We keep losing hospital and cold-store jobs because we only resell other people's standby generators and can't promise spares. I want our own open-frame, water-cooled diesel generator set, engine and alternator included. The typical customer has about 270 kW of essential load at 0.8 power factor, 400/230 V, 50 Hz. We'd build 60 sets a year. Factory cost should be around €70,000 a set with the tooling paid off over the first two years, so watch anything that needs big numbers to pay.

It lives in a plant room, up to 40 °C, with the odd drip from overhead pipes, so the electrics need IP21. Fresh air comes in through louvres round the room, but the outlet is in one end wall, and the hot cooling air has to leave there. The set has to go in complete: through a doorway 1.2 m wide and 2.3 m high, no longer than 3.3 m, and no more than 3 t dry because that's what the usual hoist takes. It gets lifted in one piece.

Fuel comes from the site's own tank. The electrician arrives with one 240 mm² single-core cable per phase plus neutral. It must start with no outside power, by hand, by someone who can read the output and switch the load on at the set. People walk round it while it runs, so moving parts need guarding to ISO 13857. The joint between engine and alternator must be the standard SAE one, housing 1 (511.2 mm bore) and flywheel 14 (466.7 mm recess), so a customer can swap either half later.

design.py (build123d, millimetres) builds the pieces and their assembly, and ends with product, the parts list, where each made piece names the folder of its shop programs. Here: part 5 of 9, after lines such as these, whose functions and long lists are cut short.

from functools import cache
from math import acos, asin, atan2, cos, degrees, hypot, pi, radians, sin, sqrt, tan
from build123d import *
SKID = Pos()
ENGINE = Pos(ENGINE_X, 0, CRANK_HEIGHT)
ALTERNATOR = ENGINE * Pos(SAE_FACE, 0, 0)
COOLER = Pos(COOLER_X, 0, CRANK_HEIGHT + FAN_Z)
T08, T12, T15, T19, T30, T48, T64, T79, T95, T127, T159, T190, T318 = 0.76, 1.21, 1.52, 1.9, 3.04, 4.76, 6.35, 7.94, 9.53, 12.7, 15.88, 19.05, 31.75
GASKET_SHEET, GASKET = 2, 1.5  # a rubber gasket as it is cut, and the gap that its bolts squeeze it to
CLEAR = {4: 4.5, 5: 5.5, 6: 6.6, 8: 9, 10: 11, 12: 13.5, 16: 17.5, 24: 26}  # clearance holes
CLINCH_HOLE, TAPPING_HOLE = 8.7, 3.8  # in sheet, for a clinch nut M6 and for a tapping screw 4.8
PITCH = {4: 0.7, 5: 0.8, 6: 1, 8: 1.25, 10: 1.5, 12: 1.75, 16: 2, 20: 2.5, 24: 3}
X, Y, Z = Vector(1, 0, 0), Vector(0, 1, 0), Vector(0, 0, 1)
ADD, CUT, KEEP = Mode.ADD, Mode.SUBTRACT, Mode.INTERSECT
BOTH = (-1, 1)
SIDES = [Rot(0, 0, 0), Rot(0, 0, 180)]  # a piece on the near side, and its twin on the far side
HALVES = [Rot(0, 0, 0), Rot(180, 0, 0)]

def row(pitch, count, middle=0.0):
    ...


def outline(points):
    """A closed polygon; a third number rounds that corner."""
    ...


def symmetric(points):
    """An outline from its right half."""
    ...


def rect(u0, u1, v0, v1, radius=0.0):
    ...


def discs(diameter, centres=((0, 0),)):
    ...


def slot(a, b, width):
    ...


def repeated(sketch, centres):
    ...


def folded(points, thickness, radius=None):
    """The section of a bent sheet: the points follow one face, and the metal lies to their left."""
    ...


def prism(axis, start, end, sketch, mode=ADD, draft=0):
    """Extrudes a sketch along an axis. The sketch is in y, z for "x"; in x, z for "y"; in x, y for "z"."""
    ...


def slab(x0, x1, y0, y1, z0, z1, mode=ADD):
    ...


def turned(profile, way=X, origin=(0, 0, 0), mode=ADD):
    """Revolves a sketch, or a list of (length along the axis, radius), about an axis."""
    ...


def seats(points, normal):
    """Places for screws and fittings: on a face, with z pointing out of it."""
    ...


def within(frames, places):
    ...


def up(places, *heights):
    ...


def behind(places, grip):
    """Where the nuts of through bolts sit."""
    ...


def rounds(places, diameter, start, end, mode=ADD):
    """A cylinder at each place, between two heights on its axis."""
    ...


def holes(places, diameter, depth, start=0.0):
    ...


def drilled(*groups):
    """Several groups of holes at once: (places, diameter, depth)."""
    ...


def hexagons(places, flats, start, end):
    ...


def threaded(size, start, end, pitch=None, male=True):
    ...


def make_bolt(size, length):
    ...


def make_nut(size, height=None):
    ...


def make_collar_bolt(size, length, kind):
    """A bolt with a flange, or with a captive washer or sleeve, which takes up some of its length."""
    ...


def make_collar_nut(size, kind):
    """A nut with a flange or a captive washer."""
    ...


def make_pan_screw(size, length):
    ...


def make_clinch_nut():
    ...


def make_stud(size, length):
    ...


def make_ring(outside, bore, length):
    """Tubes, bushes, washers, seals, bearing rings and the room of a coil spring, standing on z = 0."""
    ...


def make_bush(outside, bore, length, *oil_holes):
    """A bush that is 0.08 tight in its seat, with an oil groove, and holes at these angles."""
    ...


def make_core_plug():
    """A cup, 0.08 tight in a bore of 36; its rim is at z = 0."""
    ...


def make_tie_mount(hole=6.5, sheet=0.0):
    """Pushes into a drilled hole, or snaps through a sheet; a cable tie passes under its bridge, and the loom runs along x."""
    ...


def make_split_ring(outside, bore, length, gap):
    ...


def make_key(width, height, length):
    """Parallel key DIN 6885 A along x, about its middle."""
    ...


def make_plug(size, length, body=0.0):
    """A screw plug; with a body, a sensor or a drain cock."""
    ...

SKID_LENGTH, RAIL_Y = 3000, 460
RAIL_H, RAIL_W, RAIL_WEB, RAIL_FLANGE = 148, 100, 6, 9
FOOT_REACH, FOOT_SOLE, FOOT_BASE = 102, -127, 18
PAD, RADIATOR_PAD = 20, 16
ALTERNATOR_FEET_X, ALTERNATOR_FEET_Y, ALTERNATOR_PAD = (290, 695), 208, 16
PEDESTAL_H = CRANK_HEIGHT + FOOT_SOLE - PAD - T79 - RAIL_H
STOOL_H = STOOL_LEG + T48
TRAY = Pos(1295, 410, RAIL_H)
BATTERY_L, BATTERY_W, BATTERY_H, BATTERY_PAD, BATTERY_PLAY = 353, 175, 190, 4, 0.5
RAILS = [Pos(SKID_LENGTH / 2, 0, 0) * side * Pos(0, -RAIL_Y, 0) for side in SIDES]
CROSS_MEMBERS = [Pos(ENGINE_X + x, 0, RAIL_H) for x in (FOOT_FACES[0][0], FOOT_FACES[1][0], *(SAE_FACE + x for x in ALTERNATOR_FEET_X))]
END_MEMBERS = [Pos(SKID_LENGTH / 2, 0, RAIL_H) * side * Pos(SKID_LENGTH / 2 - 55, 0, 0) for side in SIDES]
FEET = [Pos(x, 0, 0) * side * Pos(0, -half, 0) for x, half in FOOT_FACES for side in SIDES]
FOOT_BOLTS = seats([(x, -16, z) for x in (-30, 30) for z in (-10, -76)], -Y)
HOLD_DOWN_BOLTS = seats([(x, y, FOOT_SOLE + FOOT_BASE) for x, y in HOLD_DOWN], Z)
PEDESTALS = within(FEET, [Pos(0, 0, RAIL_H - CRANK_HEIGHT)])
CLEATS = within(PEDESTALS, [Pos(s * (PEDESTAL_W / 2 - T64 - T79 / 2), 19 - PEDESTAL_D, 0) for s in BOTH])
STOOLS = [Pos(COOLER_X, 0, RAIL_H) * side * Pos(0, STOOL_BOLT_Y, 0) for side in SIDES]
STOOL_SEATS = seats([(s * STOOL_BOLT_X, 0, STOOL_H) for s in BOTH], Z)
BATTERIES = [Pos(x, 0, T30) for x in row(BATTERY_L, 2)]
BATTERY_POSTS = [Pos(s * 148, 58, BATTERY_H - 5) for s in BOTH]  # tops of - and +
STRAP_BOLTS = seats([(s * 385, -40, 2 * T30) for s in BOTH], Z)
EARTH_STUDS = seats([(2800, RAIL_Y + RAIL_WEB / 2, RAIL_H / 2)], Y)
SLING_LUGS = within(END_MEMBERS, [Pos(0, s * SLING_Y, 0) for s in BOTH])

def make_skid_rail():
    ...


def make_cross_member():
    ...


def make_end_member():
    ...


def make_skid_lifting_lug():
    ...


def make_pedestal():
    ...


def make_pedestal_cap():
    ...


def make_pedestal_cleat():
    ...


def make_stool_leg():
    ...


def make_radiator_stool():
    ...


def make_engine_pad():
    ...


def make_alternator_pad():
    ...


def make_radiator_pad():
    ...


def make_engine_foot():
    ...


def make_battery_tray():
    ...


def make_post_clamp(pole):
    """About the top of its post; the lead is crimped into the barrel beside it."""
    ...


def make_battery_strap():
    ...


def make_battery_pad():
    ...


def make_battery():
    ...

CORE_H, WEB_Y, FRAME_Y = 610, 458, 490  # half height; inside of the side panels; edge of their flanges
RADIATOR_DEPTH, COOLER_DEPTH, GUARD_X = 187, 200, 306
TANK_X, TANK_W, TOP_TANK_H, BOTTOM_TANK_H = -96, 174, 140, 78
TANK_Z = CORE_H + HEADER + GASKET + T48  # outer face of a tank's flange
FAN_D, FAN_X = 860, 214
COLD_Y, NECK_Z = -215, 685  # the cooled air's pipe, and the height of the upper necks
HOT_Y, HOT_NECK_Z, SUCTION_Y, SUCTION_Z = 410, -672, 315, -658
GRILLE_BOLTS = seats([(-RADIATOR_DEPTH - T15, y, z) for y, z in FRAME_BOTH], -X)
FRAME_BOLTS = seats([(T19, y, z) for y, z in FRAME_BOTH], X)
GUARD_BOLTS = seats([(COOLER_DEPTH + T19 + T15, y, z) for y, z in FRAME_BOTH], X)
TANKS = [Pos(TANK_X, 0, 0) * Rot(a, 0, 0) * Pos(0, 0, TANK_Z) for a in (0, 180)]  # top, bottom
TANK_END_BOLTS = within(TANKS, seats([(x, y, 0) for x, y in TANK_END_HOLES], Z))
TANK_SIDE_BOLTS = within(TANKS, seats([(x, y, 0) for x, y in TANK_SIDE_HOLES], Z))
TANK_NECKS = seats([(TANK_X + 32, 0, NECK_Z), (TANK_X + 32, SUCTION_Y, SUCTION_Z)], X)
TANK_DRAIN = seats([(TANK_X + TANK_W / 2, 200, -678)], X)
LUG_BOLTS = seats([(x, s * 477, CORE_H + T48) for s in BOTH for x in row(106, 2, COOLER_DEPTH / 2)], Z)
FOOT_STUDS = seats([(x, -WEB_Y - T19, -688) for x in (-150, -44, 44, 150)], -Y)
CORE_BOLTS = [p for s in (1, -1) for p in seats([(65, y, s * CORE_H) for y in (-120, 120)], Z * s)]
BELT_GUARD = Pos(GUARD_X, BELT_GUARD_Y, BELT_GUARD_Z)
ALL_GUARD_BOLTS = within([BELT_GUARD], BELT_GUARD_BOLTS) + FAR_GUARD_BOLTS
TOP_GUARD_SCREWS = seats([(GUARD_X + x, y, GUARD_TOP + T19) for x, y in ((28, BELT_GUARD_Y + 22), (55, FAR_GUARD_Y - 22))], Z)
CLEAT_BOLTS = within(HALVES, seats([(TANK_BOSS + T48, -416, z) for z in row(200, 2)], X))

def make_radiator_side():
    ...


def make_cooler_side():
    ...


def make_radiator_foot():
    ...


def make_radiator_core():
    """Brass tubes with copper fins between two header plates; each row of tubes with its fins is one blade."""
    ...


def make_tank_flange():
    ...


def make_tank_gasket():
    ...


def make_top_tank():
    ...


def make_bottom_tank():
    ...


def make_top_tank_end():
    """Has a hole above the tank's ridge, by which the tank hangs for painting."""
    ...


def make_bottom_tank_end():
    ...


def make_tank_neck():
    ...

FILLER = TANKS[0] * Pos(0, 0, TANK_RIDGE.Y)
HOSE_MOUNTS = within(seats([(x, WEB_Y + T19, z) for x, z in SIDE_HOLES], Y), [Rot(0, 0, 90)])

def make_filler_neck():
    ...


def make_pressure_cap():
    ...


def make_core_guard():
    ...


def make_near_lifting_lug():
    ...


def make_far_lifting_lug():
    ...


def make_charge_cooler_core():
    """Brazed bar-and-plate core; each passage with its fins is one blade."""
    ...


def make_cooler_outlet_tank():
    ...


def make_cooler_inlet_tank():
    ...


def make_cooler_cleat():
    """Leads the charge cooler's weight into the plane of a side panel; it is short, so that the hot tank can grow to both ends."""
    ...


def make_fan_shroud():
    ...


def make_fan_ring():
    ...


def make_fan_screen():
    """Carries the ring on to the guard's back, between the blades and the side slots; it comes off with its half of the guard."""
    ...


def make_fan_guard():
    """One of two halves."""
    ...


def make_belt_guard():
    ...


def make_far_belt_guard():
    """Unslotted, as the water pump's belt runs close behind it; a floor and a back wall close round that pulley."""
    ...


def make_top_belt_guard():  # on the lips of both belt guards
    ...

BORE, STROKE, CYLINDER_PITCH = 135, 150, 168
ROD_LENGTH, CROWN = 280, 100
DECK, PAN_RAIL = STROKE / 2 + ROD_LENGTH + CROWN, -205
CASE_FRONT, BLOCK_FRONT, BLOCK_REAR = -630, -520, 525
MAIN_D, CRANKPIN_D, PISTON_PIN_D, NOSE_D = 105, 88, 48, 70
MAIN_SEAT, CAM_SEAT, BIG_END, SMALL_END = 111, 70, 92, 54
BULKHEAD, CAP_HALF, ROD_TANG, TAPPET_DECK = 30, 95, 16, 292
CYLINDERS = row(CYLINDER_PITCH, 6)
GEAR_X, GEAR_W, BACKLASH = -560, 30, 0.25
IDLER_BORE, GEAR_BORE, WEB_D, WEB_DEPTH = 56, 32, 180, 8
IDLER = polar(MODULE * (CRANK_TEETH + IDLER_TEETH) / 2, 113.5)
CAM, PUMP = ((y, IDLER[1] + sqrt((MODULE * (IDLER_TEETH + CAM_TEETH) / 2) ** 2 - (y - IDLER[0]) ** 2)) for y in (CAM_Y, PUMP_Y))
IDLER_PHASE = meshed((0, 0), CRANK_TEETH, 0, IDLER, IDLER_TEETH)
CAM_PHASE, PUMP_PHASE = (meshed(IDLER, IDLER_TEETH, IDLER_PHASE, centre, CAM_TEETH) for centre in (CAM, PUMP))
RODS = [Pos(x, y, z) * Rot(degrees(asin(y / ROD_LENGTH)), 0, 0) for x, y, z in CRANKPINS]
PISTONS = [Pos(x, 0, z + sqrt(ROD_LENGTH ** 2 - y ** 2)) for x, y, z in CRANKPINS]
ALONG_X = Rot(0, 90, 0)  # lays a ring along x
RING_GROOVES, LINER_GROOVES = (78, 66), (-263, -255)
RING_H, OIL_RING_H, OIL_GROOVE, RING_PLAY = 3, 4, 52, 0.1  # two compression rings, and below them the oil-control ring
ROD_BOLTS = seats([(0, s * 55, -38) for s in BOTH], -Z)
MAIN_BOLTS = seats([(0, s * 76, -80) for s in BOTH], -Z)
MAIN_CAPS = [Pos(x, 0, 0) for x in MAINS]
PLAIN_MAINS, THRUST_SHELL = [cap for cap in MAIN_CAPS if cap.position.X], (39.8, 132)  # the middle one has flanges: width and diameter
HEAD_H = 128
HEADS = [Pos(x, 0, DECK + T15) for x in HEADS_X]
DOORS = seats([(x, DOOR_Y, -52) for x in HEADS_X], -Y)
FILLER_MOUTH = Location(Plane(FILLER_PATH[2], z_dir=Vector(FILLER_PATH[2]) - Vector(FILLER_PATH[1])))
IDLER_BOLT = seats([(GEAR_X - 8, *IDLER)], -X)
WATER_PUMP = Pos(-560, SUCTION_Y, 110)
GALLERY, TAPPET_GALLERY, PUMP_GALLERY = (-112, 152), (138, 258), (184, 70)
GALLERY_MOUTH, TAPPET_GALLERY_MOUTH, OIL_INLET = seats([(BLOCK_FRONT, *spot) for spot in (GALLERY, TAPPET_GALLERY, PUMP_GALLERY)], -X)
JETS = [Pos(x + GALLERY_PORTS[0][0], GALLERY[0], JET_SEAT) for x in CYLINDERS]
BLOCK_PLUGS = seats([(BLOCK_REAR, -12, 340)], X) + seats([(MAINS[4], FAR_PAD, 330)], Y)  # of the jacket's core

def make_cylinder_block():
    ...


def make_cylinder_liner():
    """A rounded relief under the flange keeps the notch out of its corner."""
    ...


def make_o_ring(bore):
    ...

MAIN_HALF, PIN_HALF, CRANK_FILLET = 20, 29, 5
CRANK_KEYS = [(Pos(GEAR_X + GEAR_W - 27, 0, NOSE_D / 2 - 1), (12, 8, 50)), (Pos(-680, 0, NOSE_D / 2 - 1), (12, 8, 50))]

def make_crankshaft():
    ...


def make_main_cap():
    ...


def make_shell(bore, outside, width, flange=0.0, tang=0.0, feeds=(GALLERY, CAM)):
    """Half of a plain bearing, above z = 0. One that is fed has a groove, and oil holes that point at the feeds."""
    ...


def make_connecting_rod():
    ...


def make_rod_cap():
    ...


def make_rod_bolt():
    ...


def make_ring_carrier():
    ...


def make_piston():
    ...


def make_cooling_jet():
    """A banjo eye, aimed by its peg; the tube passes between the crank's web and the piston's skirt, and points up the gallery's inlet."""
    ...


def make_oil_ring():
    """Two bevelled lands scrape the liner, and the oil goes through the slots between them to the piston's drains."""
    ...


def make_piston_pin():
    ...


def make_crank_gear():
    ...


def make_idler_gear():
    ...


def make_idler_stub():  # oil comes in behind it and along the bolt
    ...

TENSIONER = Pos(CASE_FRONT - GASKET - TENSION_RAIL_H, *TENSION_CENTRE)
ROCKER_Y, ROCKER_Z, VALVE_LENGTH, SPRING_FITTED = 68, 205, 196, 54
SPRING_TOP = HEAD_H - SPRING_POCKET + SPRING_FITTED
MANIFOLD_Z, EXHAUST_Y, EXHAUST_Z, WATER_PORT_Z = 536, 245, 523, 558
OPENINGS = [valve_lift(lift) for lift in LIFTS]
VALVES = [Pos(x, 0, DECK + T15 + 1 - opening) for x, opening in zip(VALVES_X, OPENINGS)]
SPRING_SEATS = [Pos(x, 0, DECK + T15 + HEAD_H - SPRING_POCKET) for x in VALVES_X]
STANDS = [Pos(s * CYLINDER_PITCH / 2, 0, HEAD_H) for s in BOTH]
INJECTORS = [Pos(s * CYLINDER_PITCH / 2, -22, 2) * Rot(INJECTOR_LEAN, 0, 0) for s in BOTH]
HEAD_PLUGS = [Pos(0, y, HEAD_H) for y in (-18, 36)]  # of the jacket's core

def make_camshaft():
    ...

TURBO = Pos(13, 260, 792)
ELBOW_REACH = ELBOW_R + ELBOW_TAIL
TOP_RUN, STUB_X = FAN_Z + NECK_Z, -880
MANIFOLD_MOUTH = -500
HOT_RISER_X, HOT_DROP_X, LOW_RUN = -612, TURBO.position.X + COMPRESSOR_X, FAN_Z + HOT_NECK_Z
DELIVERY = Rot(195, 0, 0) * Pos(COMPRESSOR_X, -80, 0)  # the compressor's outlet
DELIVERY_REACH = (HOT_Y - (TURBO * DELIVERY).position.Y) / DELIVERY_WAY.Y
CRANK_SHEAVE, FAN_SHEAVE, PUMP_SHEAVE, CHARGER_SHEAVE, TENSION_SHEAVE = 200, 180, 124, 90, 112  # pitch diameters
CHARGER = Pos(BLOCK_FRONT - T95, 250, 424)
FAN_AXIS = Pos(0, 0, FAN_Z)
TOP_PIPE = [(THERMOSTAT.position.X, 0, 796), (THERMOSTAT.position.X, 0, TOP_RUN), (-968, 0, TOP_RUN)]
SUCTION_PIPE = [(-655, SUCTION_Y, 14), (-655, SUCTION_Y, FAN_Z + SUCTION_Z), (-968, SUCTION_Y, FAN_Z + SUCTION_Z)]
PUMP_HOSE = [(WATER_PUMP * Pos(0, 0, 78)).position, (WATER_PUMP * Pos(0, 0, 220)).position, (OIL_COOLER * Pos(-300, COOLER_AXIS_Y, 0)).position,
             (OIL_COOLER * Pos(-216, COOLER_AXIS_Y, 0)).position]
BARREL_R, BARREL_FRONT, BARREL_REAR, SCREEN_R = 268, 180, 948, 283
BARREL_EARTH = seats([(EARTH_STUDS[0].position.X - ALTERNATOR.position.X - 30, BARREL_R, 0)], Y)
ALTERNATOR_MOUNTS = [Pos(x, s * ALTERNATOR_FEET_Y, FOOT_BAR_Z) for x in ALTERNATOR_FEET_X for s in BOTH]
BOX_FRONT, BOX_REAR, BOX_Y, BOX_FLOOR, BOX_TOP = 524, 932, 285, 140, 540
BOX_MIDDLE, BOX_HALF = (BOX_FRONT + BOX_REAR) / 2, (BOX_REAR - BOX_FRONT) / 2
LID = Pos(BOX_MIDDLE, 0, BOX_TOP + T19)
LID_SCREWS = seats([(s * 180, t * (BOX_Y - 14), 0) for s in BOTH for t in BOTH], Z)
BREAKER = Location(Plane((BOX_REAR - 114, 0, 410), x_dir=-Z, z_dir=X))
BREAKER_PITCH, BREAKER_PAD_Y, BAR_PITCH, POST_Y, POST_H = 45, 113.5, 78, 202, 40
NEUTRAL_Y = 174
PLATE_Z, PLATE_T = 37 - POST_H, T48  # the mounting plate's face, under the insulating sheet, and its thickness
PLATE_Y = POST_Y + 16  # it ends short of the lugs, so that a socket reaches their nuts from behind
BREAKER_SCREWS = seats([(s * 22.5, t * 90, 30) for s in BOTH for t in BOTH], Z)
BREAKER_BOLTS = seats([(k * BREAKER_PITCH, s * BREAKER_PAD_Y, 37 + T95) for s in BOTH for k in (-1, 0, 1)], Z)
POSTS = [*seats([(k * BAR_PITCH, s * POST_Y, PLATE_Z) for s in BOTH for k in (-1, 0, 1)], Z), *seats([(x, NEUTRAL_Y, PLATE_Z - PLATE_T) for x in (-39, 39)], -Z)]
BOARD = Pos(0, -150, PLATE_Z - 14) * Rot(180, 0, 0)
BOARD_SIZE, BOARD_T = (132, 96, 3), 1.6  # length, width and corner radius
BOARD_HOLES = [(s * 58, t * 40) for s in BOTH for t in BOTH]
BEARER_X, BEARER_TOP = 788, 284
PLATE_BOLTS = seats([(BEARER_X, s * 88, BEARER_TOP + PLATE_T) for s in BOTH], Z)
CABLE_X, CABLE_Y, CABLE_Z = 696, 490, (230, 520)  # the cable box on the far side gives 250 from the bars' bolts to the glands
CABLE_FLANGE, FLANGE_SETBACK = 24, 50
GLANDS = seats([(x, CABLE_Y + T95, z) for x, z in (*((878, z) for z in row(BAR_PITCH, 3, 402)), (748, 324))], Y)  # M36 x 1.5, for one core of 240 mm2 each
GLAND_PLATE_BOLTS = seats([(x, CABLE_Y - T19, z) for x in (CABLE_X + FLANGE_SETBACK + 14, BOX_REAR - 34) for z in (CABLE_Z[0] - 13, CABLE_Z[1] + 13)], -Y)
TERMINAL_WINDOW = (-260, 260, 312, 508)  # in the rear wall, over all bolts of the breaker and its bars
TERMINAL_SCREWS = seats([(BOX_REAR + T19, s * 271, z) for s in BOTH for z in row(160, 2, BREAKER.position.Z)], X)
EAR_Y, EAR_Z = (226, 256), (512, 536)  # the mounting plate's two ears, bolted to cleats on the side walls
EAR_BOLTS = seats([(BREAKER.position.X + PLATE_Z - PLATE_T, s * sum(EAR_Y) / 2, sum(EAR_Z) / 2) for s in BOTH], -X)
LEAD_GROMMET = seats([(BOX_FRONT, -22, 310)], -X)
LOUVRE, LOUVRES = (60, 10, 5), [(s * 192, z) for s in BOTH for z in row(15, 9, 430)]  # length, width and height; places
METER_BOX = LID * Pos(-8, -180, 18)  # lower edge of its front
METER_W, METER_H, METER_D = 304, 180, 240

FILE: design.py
METER_FEET = [Pos(s * 120, y, 0) for s in BOTH for y in (40, 200)]
METER_INLET, INLET_HOLE = Pos(0, 150, 0), 32  # for the wires
LUG_Y, NEUTRAL_Z = 237, PLATE_Z - PLATE_T - POST_H
LUG_PALM, LUG_REACH, LUG_BARREL = 5, 49, 19  # tubular lugs for 95 mm2
BOND_RINGS = 2  # ring terminals under a bonding nut
LEAD_HOLES = seats([(k * BAR_PITCH, -LUG_Y, 37 + T95) for k in (-1, 0, 1)], Z) + seats([(0, NEUTRAL_Y, NEUTRAL_Z - T95)], -Z)
LEAD_LUGS = [lug for hole, leans in zip(LEAD_HOLES, ((-30, 30), (-20, 20), (28, 0), (55, -65)))
             for lug in (hole * Rot(0, 0, leans[0]), behind([hole], T95)[0] * Rot(0, 0, leans[1]))]  # one on each face of a bar
LEAD_BOLTS = up(LEAD_HOLES, LUG_PALM)
FUSE_HOLDER = Pos(-20, 10, PLATE_Z - PLATE_T) * Rot(180, 0, 0)
FUSE_HOLDER_FOOT = 5.5
FUSE_HOLDER_SCREWS = [Pos(0, s * 34, FUSE_HOLDER_FOOT) for s in BOTH]
PLATE_MOUNTS = [*within(seats([(x, y, PLATE_Z - PLATE_T) for x, y in ((106, -120), (-87, -140), (-87, -55), (-87, 55))], -Z), [Rot(0, 0, 90)]),
                *seats([(BREAKER.position.Z - BEARER_TOP - PLATE_T, -142, -40)], -X)]
PANEL = METER_BOX * Pos(0, 6, METER_H / 2) * Rot(90, 0, 0)
# The lid is earthed through its four screws, which bear on bare metal; the meter box and its panel have studs.
BONDING_STUDS = seats([(BOX_FRONT + T19, -60, 480)], X) + [METER_BOX * Pos(-70, 200, T15)] + behind([PANEL * Pos(-50, -62, 0)], T15)
PANEL_SCREWS = seats([(s * 140, t * 72, 0) for s in BOTH for t in BOTH], Z)
METERS = [Pos(x, 30, 0) for x in row(88, 3)]
LAMPS = [Pos(s * 92, -46, 0) for s in BOTH]
SELECTOR, TRIMMER = Pos(0, -46, 0), Pos(42, -46, 0)
SELECTOR_DEPTH = 72
STOP_BUTTON = METER_BOX * seats([(METER_W / 2, 140, METER_H / 2)], X)[0]


def box_end():
    return rect(-BOX_Y, BOX_Y, BOX_FLOOR, BOX_TOP) - discs(2 * BARREL_R)


def louvre_hood(lip_radius):
    """It stands out toward -x and is open below."""
    half, w, high = LOUVRE[0] / 2, LOUVRE[1] / 2, LOUVRE[2]
    with BuildPart() as hood:
        prism("y", -half, half, outline([(0, -w), (0, w), (-high, -w, lip_radius)]))
        prism("z", -w, w, outline([(0, -half), (0, half), (-high, half - high), (-high, high - half)]), KEEP)
    return hood.part


def make_box_front():
    outside, inside = louvre_hood(1), louvre_hood(0)
    with BuildPart() as wall:
        prism("x", 0, T19, box_end() - discs(20, [(p.position.Y, p.position.Z) for p in LEAD_GROMMET]))
        add([Pos(0, y, z) * outside for y, z in LOUVRES])
        add([Pos(T19, y, z) * inside for y, z in LOUVRES], mode=CUT)
    return wall.part


def make_box_rear():  # it closes the cable box too
    with BuildPart() as wall:
        prism("x", -T19, 0, box_end() + rect(BOX_Y - 40, CABLE_Y, *CABLE_Z) - rect(*TERMINAL_WINDOW, 8))
        holes(within([Pos(-BOX_REAR, 0, 0)], TERMINAL_SCREWS), TAPPING_HOLE, 2 * T19)
    return wall.part


def make_terminal_cover():
    (y0, y1, z0, z1), z = TERMINAL_WINDOW, BREAKER.position.Z
    with BuildPart() as cover:
        prism("x", 0, T19, rect(y0 - 21, y1 + 21, z0 - 13, z1 + 13, 6) - rect(-34, 34, z - 18, z + 18, 3))
        holes(within([Pos(-BOX_REAR, 0, 0)], TERMINAL_SCREWS), CLEAR[5], T19)
    return cover.part


@cache
def make_box_side():
    half = BOX_HALF - T19
    with BuildPart() as wall:
        prism("x", -half, half, folded([(26 - BOX_Y, BOX_TOP), (-BOX_Y, BOX_TOP), (-BOX_Y, BOX_FLOOR), (-229, BOX_FLOOR)], T19))
        holes(within([Pos(0, 0, BOX_TOP)], LID_SCREWS), CLINCH_HOLE, T19)
    return wall.part


def make_box_cable_side():
    with BuildPart() as wall:
        mirror(make_box_side(), Plane.XZ)
        prism("y", BOX_Y - T19, BOX_Y, rect(CABLE_X + 6 - BOX_MIDDLE, BOX_HALF - 16, CABLE_Z[0] + 6, CABLE_Z[1] - 6, 8), CUT)
    return wall.part


def make_cable_box():
    (low, high), rear = CABLE_Z, BOX_REAR - T19
    with BuildPart() as duct:
        prism("y", BOX_Y, CABLE_Y, folded([(rear, high), (CABLE_X, high), (CABLE_X, low), (rear, low)], T19))
        slab(CABLE_X + FLANGE_SETBACK - 2, rear, CABLE_Y - 6, CABLE_Y, low, high, CUT)
        for s, z in zip(BOTH, CABLE_Z):
            prism("x", CABLE_X + FLANGE_SETBACK, rear, folded([(BOX_Y, z - s * T19), (CABLE_Y, z - s * T19), (CABLE_Y, z + s * CABLE_FLANGE)][::s], T19))
        holes(GLAND_PLATE_BOLTS, CLEAR[6], T19)
    return duct.part


def make_gland_plate():  # of aluminium, so that no steel lies round a single phase
    with BuildPart() as plate:
        prism("y", CABLE_Y, CABLE_Y + T95, rect(CABLE_X, BOX_REAR, CABLE_Z[0] - CABLE_FLANGE, CABLE_Z[1] + CABLE_FLANGE, 4))
        drilled((GLANDS, 36, T95), (GLAND_PLATE_BOLTS, 6, T19 + T95))
    return plate.part


def make_load_gland():  # M36 x 1.5, with the blanking disc that it is delivered with
    with BuildPart() as gland:
        turned([(-10, 0), (-10, 18), (0, 18), (0, 17.3), (14, 17.3), (14, 20), (32, 20, 6), (32, 0)], Z)
        hexagons([Pos()], 41, 0, 7)
        hexagons([Pos()], 41, 14, 24)
        rounds([Pos()], 28, -10, 24, CUT)
        rounds([Pos()], 28, 27, 32, CUT)
    return gland.part


def make_plate_cleat():
    wall, top = BOX_Y - T19, BOX_TOP - T19
    with BuildPart() as cleat:
        prism("x", -T79 / 2, T79 / 2, outline([(EAR_Y[0], EAR_Z[0] + 2, 3), (wall, EAR_Z[0] + 2), (wall, top - 3), (wall - 3, top), (EAR_Y[0], top, 3)])
              - discs(8, [(sum(EAR_Y) / 2, sum(EAR_Z) / 2)]))
    return cleat.part


def make_box_lid():
    x, y = BOX_HALF + 2 * T19 + 0.5, BOX_Y + 2 * T19 + 0.5
    with BuildPart() as lid:
        prism("x", -BOX_HALF, BOX_HALF, folded([(y, -18), (y, 0), (-y, 0), (-y, -18)], T19))
        prism("y", -BOX_Y, BOX_Y, folded([(x, -18), (x, 0), (-x, 0), (-x, -18)], T19))
        under_meters = [LID.inverse() * METER_BOX]
        drilled((LID_SCREWS, CLEAR[6], T19), (within(under_meters, METER_FEET), CLEAR[6], 25), (within(under_meters, [METER_INLET]), INLET_HOLE, 25))
    return lid.part


@cache
def make_grommet(hole, sheet=T19, blind=False):
    r = hole / 2
    with BuildPart() as grommet:
        turned([(2.5, r - 4), (2.5, r + 3, 1), (0, r + 3), (0, r), (-sheet, r), (-sheet, r + 2), (-sheet - 2.5, r), (-sheet - 2.5, r - 4)], Z)
        if blind:
            prism("z", -1.5, 0, discs(hole - 7))
    return grommet.part


def make_breaker_bearer():
    with BuildPart() as bearer:
        prism("x", -T190 / 2, T190 / 2, rect(-130, 130, 200, BEARER_TOP) - discs(2 * BARREL_R))
        holes(within([Pos(-BEARER_X, 0, 0)], PLATE_BOLTS), 10, 30)
    return bearer.part


def make_breaker_plate():
    floor = BREAKER.position.Z - BEARER_TOP
    with BuildPart() as plate:
        prism("y", -PLATE_Y, PLATE_Y, folded([(floor, -52), (floor, PLATE_Z), (-112, PLATE_Z)], PLATE_T))
        for s in BOTH:
            prism("z", PLATE_Z - PLATE_T, PLATE_Z, rect(*(BREAKER.position.Z - z for z in EAR_Z[::-1]), *sorted((s * (PLATE_Y - 28), s * EAR_Y[1])), 3))
        drilled((within([BREAKER.inverse()], PLATE_BOLTS), CLEAR[10], PLATE_T), (POSTS + within([BREAKER.inverse()], EAR_BOLTS), CLEAR[8], PLATE_T),
                (BREAKER_SCREWS, 5, 40), (within([FUSE_HOLDER], FUSE_HOLDER_SCREWS), 4, 12),
                (within([BOARD], seats([(x, y, 0) for x, y in BOARD_HOLES], Z)), 7.1, 20), (PLATE_MOUNTS, 6.5, PLATE_T))
    return plate.part


def make_breaker_barrier():
    with BuildPart() as sheet:
        prism("z", PLATE_Z, 0, rect(-80, 80, -160, 160, 4))
        holes(BREAKER_SCREWS, CLEAR[5], 40)
    return sheet.part


def make_breaker():
    with BuildPart() as breaker:
        slab(-70, 70, -127.5, 127.5, 0, 110)
        prism("z", 37, 110, repeated(rect(-15.75, 15.75, -28, 28), [(k * BREAKER_PITCH, s * 127.5) for k in (-1, 0, 1) for s in BOTH]), CUT)
        prism("z", 2, 104, repeated(rect(-1, 1, -154, 224), [(s * BREAKER_PITCH / 2, 0) for s in BOTH]))  # its four phase barriers
        slab(-11.4, 11.4, -24.75, 24.75, 100, 110, CUT)
        rounds(BREAKER_SCREWS, 11, 0, 80, CUT)
        drilled((BREAKER_SCREWS, 5.4, 30), (BREAKER_BOLTS, 10, 28))
    return breaker.part


def make_breaker_handle():  # off
    with BuildPart() as handle:
        prism("z", 100, 134, rect(-11.25, 11.25, -24.75, 0.75, 2))
    return handle.part


def make_busbar(offset):
    """From a breaker pad out to a lug: bar end 40. The outer bars spread to make room for the transformers."""
    a, b = offset * BREAKER_PITCH, offset * BAR_PITCH
    with BuildPart() as bar:
        prism("z", -T95 / 2, T95 / 2, outline([(a - 15, 101), (a + 15, 101), (a + 15, 131, 3), (b + 20, 133, 3), (b + 20, 257, 3), (b - 20, 257, 3), (b - 20, 153, 3), (a - 15, 151, 3)])
              - discs(CLEAR[10], [(a, BREAKER_PAD_Y)]) - discs(CLEAR[8], [(b, POST_Y)]) - discs(13.5, [(b, LUG_Y)]))
    return bar.part


def make_neutral_bar():
    with BuildPart() as bar:
        prism("z", -T95, 0, rect(-100, 100, -20, 20, 3) - discs(CLEAR[8], [(-39, 0), (39, 0)]) - discs(13.5, [(x, 0) for x in row(80, 3)]))
    return bar.part


def make_cable_lug(hole=13):
    """Its palm lies on z = 0 and its cable leaves toward +x."""
    r = LUG_BARREL / 2
    with BuildPart() as lug:
        prism("z", 0, LUG_PALM, outline([(-13, -13, 10), (16, -13), (26, -7), (26, 7), (16, 13), (-13, 13, 10)]) - discs(hole))
        turned([(17, 0), (17, r, 5), (LUG_REACH, r), (LUG_REACH, 0)], X, (0, 0, r + 0.5))
    return lug.part


def make_post():
    with BuildPart() as post:
        prism("z", 0, POST_H, discs(27))
        hexagons([Pos()], 30, 12, 28)
        for z in (0, POST_H - 15):
            prism("z", z, z + 15, discs(8), CUT)
    return post.part


def make_current_transformer():  # CT window 40
    with BuildPart() as transformer:
        prism("z", 0, 30, rect(-35, 35, -36.5, 52.5, 4) - rect(-20.25, 20.25, -T95 / 2, 10.5 - T95 / 2) - discs(32.4))
        prism("y", T95 / 2, 20, discs(4, [(0, 5), (0, 25)]))  # its two clamping screws
    return transformer.part


def make_fuse_holder():
    with BuildPart() as holder:
        prism("y", -26.25, 26.25, symmetric([(40, 0), (40, 40, 2), (22.5, 40), (22.5, 58, 2)]))
        prism("z", 0, FUSE_HOLDER_FOOT, slot((0, -34), (0, 34), 14))
        holes(FUSE_HOLDER_SCREWS, CLEAR[4], FUSE_HOLDER_FOOT)
    return holder.part


def make_regulator_board():
    length, width, radius = BOARD_SIZE
    with BuildPart() as board:
        prism("z", 0, BOARD_T, rect(-length / 2, length / 2, -width / 2, width / 2, radius) - discs(CLEAR[4], BOARD_HOLES))
    return board.part


def make_meter_buffer():
    with BuildPart() as buffer:
        turned([(-30, 0), (-30, 3), (-18, 3), (-18, 12.5), (0, 12.5), (0, 3), (12, 3), (12, 0)], Z)
    return buffer.part


def make_meter_boot():
    """Encloses the wires between the terminal box's lid and the meter box."""
    r = INLET_HOLE / 2
    with BuildPart() as boot:
        turned([(T15 + 2.5, r - 4), (T15 + 2.5, r), (T15, r + 2), (T15, r), (0, r), (0, r + 3), (-9, r - 1), (-18, r + 3), (-18, r), (-18 - T19, r), (-18 - T19, r + 2),
                (-20.5 - T19, r), (-20.5 - T19, r - 4)], Z)
    return boot.part


def make_meter_hood():
    w = METER_W / 2
    with BuildPart() as hood:
        prism("y", 0, METER_D, folded([(w, 0), (w, METER_H), (-w, METER_H), (-w, 0)], T15))
        holes([METER_BOX.inverse() * STOP_BUTTON], 22.3, T15)
    return hood.part


def make_meter_floor():
    w = METER_W / 2 - T15
    with BuildPart() as floor:
        prism("x", -w, w, folded([(0, 0), (METER_D, 0), (METER_D, METER_H - 2 * T15)], T15))
        drilled((up(METER_FEET, T15), CLEAR[6], T15), (up([METER_INLET], T15), INLET_HOLE, T15))
    return floor.part


def make_panel_strip():
    w = METER_W / 2 - T15
    with BuildPart() as strip:
        prism("z", -T15 - T48, -T15, rect(w - 20, w, -84, 84))
        holes(PANEL_SCREWS, 5, 10)
    return strip.part


def make_meter_panel():
    spot = lambda places: [(p.position.X, p.position.Y) for p in places]
    with BuildPart() as panel:
        prism("z", -T15, 0, rect(2 - METER_W / 2, METER_W / 2 - 2, 2 - METER_H / 2, METER_H / 2 - 2, 3) - repeated(rect(-38, 38, -38, 38), spot(METERS))
              - discs(22.3, spot([*LAMPS, SELECTOR])) - discs(12.3, spot([TRIMMER])) - discs(CLEAR[5], spot(PANEL_SCREWS)))
    return panel.part


@cache
def make_meter():
    with BuildPart() as meter:
        prism("z", 0, 5, rect(-40, 40, -40, 40, 3))
        prism("z", 3, 5, outline([(-35, -35), (14, -35), (35, -14), (35, 35), (-35, 35)]) - slot((24, -26), (-26, -26), 1.2), CUT)
        prism("z", 2.6, 3, Sketch([Pos(24, -26) * Rot(0, 0, a) * rect(50, 55, -0.4, 0.4).face() for a in row(10, 9, 133)]), CUT)
        prism("z", -50, 0, rect(-37.8, 37.8, -37.8, 37.8, 2))
        for s in BOTH:  # spring clips
            prism("y", -8, 8, outline([(s * 37, -T15), (s * 38.6, -T15), (s * 37, -12)]))
    return meter.part


def make_lamp():
    with BuildPart() as lamp:
        turned([(-48, 0), (-48, 10), (-16, 10), (-16, 11), (0, 11), (0, 15), (5, 15), (5, 14), (15, 14, 6), (15, 0)], Z)
    return lamp.part


def make_selector():
    with BuildPart() as switch:
        prism("z", 0, 5, rect(-24, 24, -27, 27, 3))
        turned([(-56, 0), (-56, 10), (-16, 10), (-16, 11), (0, 11), (0, 0)], Z)
        prism("z", -12, 5, discs(8.1), CUT)
    return switch.part


def make_selector_block():
    """The switch's contacts, pushed onto its neck from behind the panel."""
    with BuildPart() as block:
        prism("z", -SELECTOR_DEPTH, -16, rect(-22, 22, -22, 22, 3))
        prism("z", -56, -16, discs(19.96), CUT)
    return block.part


def make_selector_knob():
    with BuildPart() as knob:
        turned([(-12, 0), (-12, 4), (5.2, 4), (5.2, 16), (12, 15), (12, 0)], Z)
        prism("z", 12, 26, slot((0, -13), (0, 15), 8))
    return knob.part


def make_trimmer():
    with BuildPart() as trimmer:
        turned([(-24, 0), (-24, 5), (-12, 5), (-12, 6), (0, 6), (0, 10), (3, 10), (3, 7), (16, 6, 2), (16, 0)], Z)
    return trimmer.part


def make_stop_body():
    with BuildPart() as body:
        turned([(-47, 0), (-47, 10), (-16, 10), (-16, 11), (0, 11), (0, 14.75), (11, 14.75, 1.2), (11, 9.1), (3, 9.1), (3, 0)], Z)
    return body.part


def make_stop_head():
    with BuildPart() as head:
        turned([(8, 0), (8, 9), (20, 9), (20, 20, 1.5), (39, 20, 9), (39, 0)], Z)
    return head.part


# ---------------------------------------------------------------- places of the repeated fittings
CAM_AXIS, PUMP_AXIS = Pos(0, *CAM), Pos(0, *PUMP) * Rot(PUMP_PHASE - CAM_PHASE, 0, 0)
HALF_SPEED = [CAM_AXIS, PUMP_AXIS]
CAM_BUSH_HOLES = [degrees(atan2(z - CAM[1], y - CAM[0])) for y, z in ((0, 0), TAPPET_GALLERY)]  # from the main bearing, and on to the tappets
ALL_STANDS, ALL_INJECTORS = within(HEADS, STANDS), within(HEADS, INJECTORS)
ROCKER_SHAFTS = within(ALL_STANDS, [Pos(0, ROCKER_Y, ROCKER_Z - HEAD_H)])
RETAINERS = within(VALVES, [Pos(0, 0, SPRING_TOP - 1)])
# each hose's z points from the neck to the pipe
HUMP_HOSE = within(seats([(MANIFOLD_MOUTH - 21, COLD_Y, MANIFOLD_Z)], -X), [Rot(0, 0, 150)])
CHARGE_HOSES = seats([(STUB_X - 4, COLD_Y, TOP_RUN), (STUB_X - 4, HOT_Y, LOW_RUN)], X) + [TURBO * DELIVERY * Pos(0, 0, DELIVERY_REACH - ELBOW_REACH - 3) * Rot(0, 0, 90)]
INTAKE_HOSE = within([TURBO], seats([(230, 0, 0)], X))
WATER_HOSES = (seats([Vector(way[-1]) - X * 4 for way in (TOP_PIPE, SUCTION_PIPE)], X)
               + seats([Vector(TOP_PIPE[0]) - Z * 4], Z) + within(seats([Vector(SUCTION_PIPE[0]) + Z * 4], -Z), SIDES[1:]))
PUMP_HOSE_CLAMPS = seats([PUMP_HOSE[0] + Z * 14], Z) + seats([PUMP_HOSE[-1] - X * 14], -X)
CHARGE_CLAMPS = up(HUMP_HOSE, -41, 41) + up(CHARGE_HOSES, -20, 20)
INTAKE_CLAMPS = within(up(INTAKE_HOSE, -35, 35), [Rot(0, 0, -90)])
WATER_CLAMPS = within(up(WATER_HOSES, -42, 42), [Rot(0, 0, -90)]) + PUMP_HOSE_CLAMPS
RADIATOR_MOUNTS = within(STOOLS, STOOL_SEATS)
EARTH_POINTS = EARTH_STUDS + within([ALTERNATOR], BARREL_EARTH) + seats([((ALTERNATOR * BARREL_EARTH[0]).position.X, RAIL_Y, RAIL_H)], Z)  # for the site's earth, and the strap's two
STRAP_LUGS = [EARTH_POINTS[1] * Rot(0, 0, 90), EARTH_POINTS[2] * Rot(0, 0, -90)]
FAN_DRIVE = [(Pos(), CRANK_SHEAVE), (TENSIONER, TENSION_SHEAVE), (FAN_AXIS, FAN_SHEAVE)]
PUMP_DRIVE = [(Pos(), CRANK_SHEAVE), (WATER_PUMP, PUMP_SHEAVE), (CHARGER, CHARGER_SHEAVE)]
COPIES = {}  # the names of the copies, by piece and by use


def spring_seats(opening):
    return [seat for seat, o in zip(SPRING_SEATS, OPENINGS) if o == opening]


def copies(name, piece, frame, places=(Pos(),), use=None):
    """A standard part that serves in several places is one piece, and each use names its share of the copies."""
    before = COPIES.get(name, [])
    new = [f"{name}-{len(before) + k + 1}" for k in range(len(places))]
    COPIES.update({use: new, name: before + new, **{f"{use}-{k + 1}": [copy] for k, copy in enumerate(new)}})
    return [frame * place * piece for place in places]


def every(*names):
    """All copies of these pieces; a name with its number stands for that copy."""
    return [copy for name in names for copy in COPIES.get(name, [name])]


def share(k, of, *names):
    """The copies of these pieces that belong to the k-th of several like units."""
    return [copy for name in names for n, copy in enumerate(COPIES[name]) if n // (len(COPIES[name]) // of) == k]


def made(material, finish, **more):
    return {"material": material, "finish": finish, **more}


def bought(name, material=None, finish=None, grams=None, **more):
    return {"bought": name, **{k: v for k, v in (("material", material), ("finish", finish), ("grams", grams)) if v}, **more}


def joined(how, first, second):
    """Joins the copies of one piece, in even shares, to those of another."""
    a, b = every(first), every(second)
    count = max(len(a), len(b))
    return [[a[k * len(a) // count], b[k * len(b) // count], how] for k in range(count)]


def put(names, *moves, **more):
    """A step of the assembly; the moves lead from the piece's place outward."""
    step = {"put": every(*([names] if isinstance(names, str) else names)), **more}
    if len(moves) == 1:
        return {**step, "from": moves[0].normalized(), "travel": moves[0].length}
    return {**step, "path": list(moves)} if moves else step


def outward(name, places, travel, *then, first=1):
    """Steps that bring each copy in along its own axis, those of one direction together."""
    ways = {}
    for k, place in enumerate(places):
        ways.setdefault(tuple(round(v, 5) + 0.0 for v in Plane(place).z_dir), []).append(COPIES[name][k + first - 1])
    return [put(names, Vector(way) * travel, *then) for way, names in ways.items()]


def group(name, steps, *moves, **more):
    return [{"group": name, "steps": steps}, put("@" + name, *moves, **more)]


STEEL, SHEET, IRON, ALLOY = "mild steel S235", "steel DC01", "cast iron", "aluminium A356"
SHAFT_STEEL, TOUGH_STEEL, STAINLESS, FINE_IRON = "steel C45", "alloy steel 42CrMo4", "stainless steel 304", "cast iron GJL-300"
NITRIDING_STEEL, CORE_STEEL, STRONG_STEEL = "nitriding steel 31CrMoV9", "electrical steel M400-50A", "structural steel S355"
SKID_PAINT, COOLER_PAINT, ENGINE_PAINT = "#363c40 paint", "#2f3338 paint", "#56595e paint"
ALTERNATOR_PAINT, METER_PAINT, SILVER_PAINT = "#5d666d paint", "#414c56 paint", "#d3d4d8 paint"  # the silver is a silicone-aluminium paint for 600 C
MANIFOLD_PAINT, PALE_RUBBER, BLUE_HOSE = "#74777e paint", "#c9c19c plastic", "#5b8fbd plastic"
OIL_PUMP_UNIT = "gear oil pump 90 l/min with relief valve, two cutting-ring unions and drive gear"
STARTER_UNIT = "starter motor 24 V 7.5 kW with solenoid actuator and auxiliary plus terminal, 12 teeth module 4"
INJECTION_UNIT = "inline injection pump, six elements, with feed pump and 24 V governor actuator"
TURBO_UNIT = "turbocharger for 330 kW, floating bearings"
WATER_PUMP_UNIT = "centrifugal coolant pump 320 l/min with pulley"
TENSION_UNIT = "tension pulley 112, two B grooves, on sealed ball bearings and a spindle with a locking stud M12"
CHARGER_UNIT = "charging alternator 28 V 35 A with pulley"
MONITOR_UNIT = "engine monitor and speed controller 24 V with key switch"
BREAKER_UNIT = "generator breaker in moulded case, three poles, 630 A, 50 kA, with toggle, auxiliary contact and phase barriers"
SELECTOR_UNIT = "rotary cam switch, voltmeter and ammeter selector, 3 positions, 22 mm hole"
STOP_UNIT = "one-piece emergency stop for a 22 mm hole, latching mushroom head 40, 1 NC"
RETAINER_UNIT = "valve spring retainer 42 with its pair of collets for a stem of 11"
REAR_BEARING = "ball bearing 6314 2RS C3, 70 x 150 x 35, greased for life"
FAN_BEARING = "ball bearing 6208 2RS C3, 40 x 80 x 18, greased for life"
FAN_UNIT = "pusher fan impeller 860, eight blades moulded on a steel disc, pilot 64 H7, balanced G6.3"
PANEL_THREAD = threaded(22, -16, 0, 1.5)
UNION_THREAD = threaded(22, -12, 0, 1.5)
CANISTER_THREAD = threaded(24, -18, 0, 1.5, False)
GEAR_THREAD = [{"male": True, "d": 20, "pitch": PITCH[20], "from": [GEAR_X - 26, 0, 0], "to": [GEAR_X, 0, 0]}]
FILLER_CAP = ENGINE * DOORS[0] * Pos(0, 0, GASKET) * FILLER_MOUTH

if __name__ == "__main__":
    assembly = Compound(children=[
        *copies("Skid rail", make_skid_rail(), SKID, RAILS),  # Skid rail
        *copies("Cross member", make_cross_member(), SKID, CROSS_MEMBERS),  # Cross member

        *copies("End member", make_end_member(), SKID, END_MEMBERS),  # End member
        *copies("Skid lifting lug", make_skid_lifting_lug(), SKID, SLING_LUGS),  # Skid lifting lug
        *copies("Pedestal", make_pedestal(), ENGINE, PEDESTALS),  # Pedestal
        *copies("Pedestal cap", make_pedestal_cap(), ENGINE, up(PEDESTALS, PEDESTAL_H)),  # Pedestal cap
        *copies("Pedestal cleat", make_pedestal_cleat(), ENGINE, CLEATS),  # Pedestal cleat
        *copies("Stool leg", make_stool_leg(), SKID, up(RADIATOR_MOUNTS, -STOOL_H)),  # Stool leg
        *copies("Radiator stool", make_radiator_stool(), SKID, STOOLS),  # Radiator stool
        *copies("Radiator stud", make_stud(16, 60), SKID, up(RADIATOR_MOUNTS, 60)),  # Radiator stud
        *copies("Radiator pad", make_radiator_pad(), SKID, RADIATOR_MOUNTS),  # Radiator pad
        *copies("Nut M16", make_collar_nut(16, "plain"), SKID, up(RADIATOR_MOUNTS, RADIATOR_PAD + T48), use="Radiator nut"),  # Nut M16
        *copies("Earth stud", make_stud(12, 35), SKID, up(EARTH_POINTS, 35)),  # Earth stud
        *copies("Terminal nut M12", make_collar_nut(12, "conical"), SKID, EARTH_POINTS[:1] + up(EARTH_POINTS[1:], LUG_PALM), use="Earth nut"),  # Terminal nut M12
        *copies("Cable lug", make_cable_lug(), SKID, STRAP_LUGS, use="Strap lug"),  # Cable lug
        *copies("Engine pad", make_engine_pad(), ENGINE, up(FEET, FOOT_SOLE)),  # Engine pad
        *copies("Engine foot", make_engine_foot(), ENGINE, FEET),  # Engine foot
        *copies("Foot bolt", make_bolt(12, 30), ENGINE, within(FEET, FOOT_BOLTS)),  # Foot bolt
        *copies("Hold-down bolt", make_collar_bolt(16, 70, "plain"), ENGINE, within(FEET, HOLD_DOWN_BOLTS)),  # Hold-down bolt
        *copies("Nut M16", make_collar_nut(16, "plain"), ENGINE, behind(within(FEET, HOLD_DOWN_BOLTS), FOOT_BASE + PAD + T79), use="Hold-down nut"),  # Nut M16
        *copies("Alternator pad", make_alternator_pad(), ALTERNATOR, up(ALTERNATOR_MOUNTS, -2 * ALTERNATOR_PAD) + up(ALTERNATOR_MOUNTS, -ALTERNATOR_PAD)),  # Alternator pad
        *copies("Alternator bolt", make_bolt(16, 90), ALTERNATOR, behind(ALTERNATOR_MOUNTS, 2 * ALTERNATOR_PAD + 7)),  # Alternator bolt
        *copies("Nut M16", make_collar_nut(16, "plain"), ALTERNATOR, up(ALTERNATOR_MOUNTS, T318), use="Alternator nut"),  # Nut M16
        *copies("Battery tray", make_battery_tray(), TRAY),  # Battery tray
        *copies("Battery", make_battery(), TRAY, BATTERIES),  # Battery
        *copies("Minus clamp", make_post_clamp(0), TRAY, within(BATTERIES, BATTERY_POSTS[:1])),  # Minus clamp
        *copies("Plus clamp", make_post_clamp(1), TRAY, within(BATTERIES, BATTERY_POSTS[1:])),  # Plus clamp
        *copies("Battery pad", make_battery_pad(), TRAY * Pos(0, 0, T30 + BATTERY_H)),  # Battery pad
        *copies("Battery strap", make_battery_strap(), TRAY),  # Battery strap
        *copies("Bolt M8x20", make_bolt(8, 20), TRAY, STRAP_BOLTS, use="Strap bolt"),  # Bolt M8x20
        *copies("Nut M8", make_nut(8), TRAY, behind(STRAP_BOLTS, 2 * T30), use="Strap nut"),  # Nut M8
        *copies("Radiator core", make_radiator_core(), COOLER * Pos(TANK_X, 0, 0)),  # Radiator core
        *copies("Tank gasket", make_tank_gasket(), COOLER, up(TANKS, -T48)),  # Tank gasket
        *copies("Tank flange", make_tank_flange(), COOLER, TANKS),  # Tank flange
        *copies("Top tank", make_top_tank(), COOLER * TANKS[0]),  # Top tank
        *copies("Bottom tank", make_bottom_tank(), COOLER * TANKS[1]),  # Bottom tank
        *copies("Top tank end", make_top_tank_end(), COOLER * TANKS[0], [Pos(0, s * (WEB_Y + T19 / 2), 0) for s in BOTH]),  # Top tank end
        *copies("Bottom tank end", make_bottom_tank_end(), COOLER * TANKS[1], [Pos(0, -s * (WEB_Y + T19 / 2), 0) for s in BOTH]),  # Bottom tank end
        *copies("Tank neck", make_tank_neck(), COOLER, TANK_NECKS),  # Tank neck
        *copies("Drain socket", make_ring(22, 12, 14), COOLER, TANK_DRAIN),  # Drain socket
        *copies("Drain cock", make_plug(12, 12, 24), COOLER, up(TANK_DRAIN, 14)),  # Drain cock
        *copies("Filler neck", make_filler_neck(), COOLER * FILLER),  # Filler neck
        *copies("Pressure cap", make_pressure_cap(), COOLER * FILLER),  # Pressure cap
        *copies("Hose mount", make_tie_mount(7, T19), COOLER, HOSE_MOUNTS),  # Hose mount
        *copies("Radiator side", make_radiator_side(), COOLER, HALVES),  # Radiator side
        *copies("Cooler side", make_cooler_side(), COOLER * Pos(COOLER_DEPTH / 2, 0, 0), SIDES),  # Cooler side
        *copies("Radiator bolt M8x25", make_bolt(8, 25), COOLER, TANK_END_BOLTS, use="Tank end bolt"),  # Radiator bolt M8x25
        *copies("Radiator nut M8", make_nut(8), COOLER, behind(TANK_END_BOLTS, TANK_Z - CORE_H + T19), use="Tank end nut"),  # Radiator nut M8
        *copies("Bolt M6x20", make_bolt(6, 20), COOLER, TANK_SIDE_BOLTS, use="Tank side bolt"),  # Bolt M6x20
        *copies("Bolt M8x20", make_bolt(8, 20), COOLER, FRAME_BOLTS, use="Frame bolt"),  # Bolt M8x20
        *copies("Nut M8", make_nut(8), COOLER, behind(FRAME_BOLTS, 2 * T19), use="Frame nut"),  # Nut M8
        *copies("Core guard", make_core_guard(), COOLER * Pos(-RADIATOR_DEPTH, 0, 0)),  # Core guard
        *copies("Bolt M8x20", make_bolt(8, 20), COOLER, GRILLE_BOLTS, use="Core guard bolt"),  # Bolt M8x20
        *copies("Nut M8", make_nut(8), COOLER, behind(GRILLE_BOLTS, T15 + T19), use="Core guard nut"),  # Nut M8
        *copies("Radiator foot", make_radiator_foot(), COOLER, SIDES),  # Radiator foot
        *copies("Foot stud", make_stud(8, 16), COOLER, up(within(SIDES, FOOT_STUDS), 16)),  # Foot stud
        *copies("Radiator nut M8", make_nut(8), COOLER, up(within(SIDES, FOOT_STUDS), T48), use="Foot nut"),  # Radiator nut M8
        *copies("Near lifting lug", make_near_lifting_lug(), COOLER * Pos(0, 0, CORE_H)),  # Near lifting lug
        *copies("Far lifting lug", make_far_lifting_lug(), COOLER * Pos(0, 0, CORE_H)),  # Far lifting lug
        *copies("Radiator bolt M8x25", make_bolt(8, 25), COOLER, LUG_BOLTS, use="Lug bolt"),  # Radiator bolt M8x25
        *copies("Radiator nut M8", make_nut(8), COOLER, behind(LUG_BOLTS, T48 + T19), use="Lug nut"),  # Radiator nut M8
        *copies("Charge cooler core", make_charge_cooler_core(), COOLER),  # Charge cooler core
        *copies("Cooler outlet tank", make_cooler_outlet_tank(), COOLER),  # Cooler outlet tank
        *copies("Cooler inlet tank", make_cooler_inlet_tank(), COOLER),  # Cooler inlet tank
        *copies("Cooler cleat", make_cooler_cleat(), COOLER, HALVES),  # Cooler cleat
        *copies("Engine bolt M10x25", make_bolt(10, 25), COOLER, CLEAT_BOLTS, use="Cooler cleat bolt"),  # Engine bolt M10x25
        *copies("Bolt M8x16", make_bolt(8, 16), COOLER, CORE_BOLTS, use="Core bolt"),  # Bolt M8x16
        *copies("Fan shroud", make_fan_shroud(), COOLER),  # Fan shroud
        *copies("Fan ring", make_fan_ring(), COOLER * Pos(FAN_X - 34, 0, 0) * ALONG_X),  # Fan ring
        *copies("Fan guard", make_fan_guard(), COOLER, HALVES),  # Fan guard
        *copies("Fan screen", make_fan_screen(), COOLER, HALVES),  # Fan screen
        *copies("Bolt M8x20", make_bolt(8, 20), COOLER, GUARD_BOLTS, use="Guard bolt"),  # Bolt M8x20
        *copies("Nut M8", make_nut(8), COOLER, behind(GUARD_BOLTS, T15 + 2 * T19), use="Guard nut"),  # Nut M8
        *copies("Clinch nut", make_clinch_nut(), COOLER, behind(ALL_GUARD_BOLTS, T19 + T15), use="Guard clinch nut"),  # Clinch nut
        *copies("Belt guard", make_belt_guard(), COOLER * BELT_GUARD),  # Belt guard
        *copies("Far belt guard", make_far_belt_guard(), COOLER),  # Far belt guard
        *copies("Top belt guard", make_top_belt_guard(), COOLER),  # Top belt guard
        *copies("Tapping screw", make_pan_screw(4.8, 13), COOLER, TOP_GUARD_SCREWS, use="Top guard screw"),  # Tapping screw
        *copies("Bolt M6x12", make_bolt(6, 12), COOLER, ALL_GUARD_BOLTS, use="Belt guard bolt"),  # Bolt M6x12
        *copies("Cylinder block", make_cylinder_block(), ENGINE),  # Cylinder block
        *copies("Gallery plug", make_stud(20, 12), ENGINE * GALLERY_MOUTH),  # Gallery plug
        *copies("Tappet gallery plug", make_stud(12, 12), ENGINE * TAPPET_GALLERY_MOUTH),  # Tappet gallery plug
        *copies("Core plug", make_core_plug(), ENGINE, within(HEADS, HEAD_PLUGS) + BLOCK_PLUGS),  # Core plug
        *copies("Cylinder liner", make_cylinder_liner(), ENGINE, [Pos(x, 0, DECK) for x in CYLINDERS]),  # Cylinder liner
        *copies("Liner seal", make_o_ring(148), ENGINE, [Pos(x, 0, DECK + z) for z in LINER_GROOVES for x in CYLINDERS]),  # Liner seal
        *copies("Crankshaft", make_crankshaft(), ENGINE),  # Crankshaft
        *copies("Main cap", make_main_cap(), ENGINE, MAIN_CAPS),  # Main cap
        *copies("Main bolt", make_bolt(16, 120), ENGINE, within(MAIN_CAPS, MAIN_BOLTS)),  # Main bolt
        *copies("Upper main shell", make_shell(MAIN_D, MAIN_SEAT, BULKHEAD), ENGINE, PLAIN_MAINS),  # Upper main shell
        *copies("Lower main shell", make_shell(MAIN_D, MAIN_SEAT, BULKHEAD, feeds=()), ENGINE, within(PLAIN_MAINS, HALVES[1:])),  # Lower main shell
        *copies("Upper thrust shell", make_shell(MAIN_D, MAIN_SEAT, *THRUST_SHELL), ENGINE),  # Upper thrust shell
        *copies("Lower thrust shell", make_shell(MAIN_D, MAIN_SEAT, *THRUST_SHELL, feeds=()), ENGINE, HALVES[1:]),  # Lower thrust shell
        *copies("Connecting rod", make_connecting_rod(), ENGINE, RODS),  # Connecting rod
        *copies("Rod cap", make_rod_cap(), ENGINE, RODS),  # Rod cap
        *copies("Rod bolt", make_rod_bolt(), ENGINE, within(RODS, ROD_BOLTS)),  # Rod bolt
        *copies("Rod shell", make_shell(CRANKPIN_D, BIG_END, 2 * (PIN_HALF - CRANK_FILLET), tang=ROD_TANG, feeds=((0, BIG_END),)), ENGINE, within(RODS, HALVES)),  # Rod shell
        *copies("Small-end bush", make_bush(SMALL_END, PISTON_PIN_D, 46, 0, 180), ENGINE, within(RODS, [Pos(-23, 0, ROD_LENGTH) * ALONG_X])),  # Small-end bush
        *copies("Piston", make_piston(), ENGINE, PISTONS),  # Piston
        *copies("Ring carrier", make_ring_carrier(), ENGINE, PISTONS),  # Ring carrier
        *copies("Piston cooling jet", make_cooling_jet(), ENGINE, JETS),  # Piston cooling jet
        *copies("Piston pin", make_piston_pin(), ENGINE, PISTONS),  # Piston pin
        *copies("Pin circlip", make_split_ring(50.5, 43, 1.75, 12), ENGINE, [p * side * Pos(55.2, 0, 0) * ALONG_X for p in PISTONS for side in SIDES]),  # Pin circlip
        *copies("Piston ring", make_split_ring(BORE - 0.1, 124, RING_H, 0.6), ENGINE, up(PISTONS, *RING_GROOVES)),  # Piston ring
        *copies("Oil-control ring", make_oil_ring(), ENGINE, up(PISTONS, OIL_GROOVE)),  # Oil-control ring
        *copies("Crank gear", make_crank_gear(), ENGINE * Pos(GEAR_X, 0, 0)),  # Crank gear
        *copies("Key 12x8x50", make_key(*CRANK_KEYS[0][1]), ENGINE * CRANK_KEYS[0][0], use="Crank gear key"),  # Key 12x8x50
        *copies("Key 12x8x50", make_key(*CRANK_KEYS[1][1]), ENGINE * CRANK_KEYS[1][0], use="Pulley key"),  # Key 12x8x50
        *copies("Idler gear", make_idler_gear(), ENGINE * Pos(GEAR_X, *IDLER) * Rot(IDLER_PHASE, 0, 0)),  # Idler gear
        *copies("Idler bush", make_bush(IDLER_BORE, 50, GEAR_W), ENGINE * Pos(GEAR_X, *IDLER) * ALONG_X),  # Idler bush
        *copies("Idler stub", make_idler_stub(), ENGINE * Pos(GEAR_X, *IDLER)),  # Idler stub
        *copies("Idler thrust washer", make_ring(68, 50, 9.8), ENGINE, seats([(BLOCK_FRONT, *IDLER)], -X)),  # Idler thrust washer
        *copies("Idler bolt", make_bolt(16, 70), ENGINE, IDLER_BOLT),  # Idler bolt
        *copies("Camshaft", make_camshaft(), ENGINE * CAM_AXIS),  # Camshaft
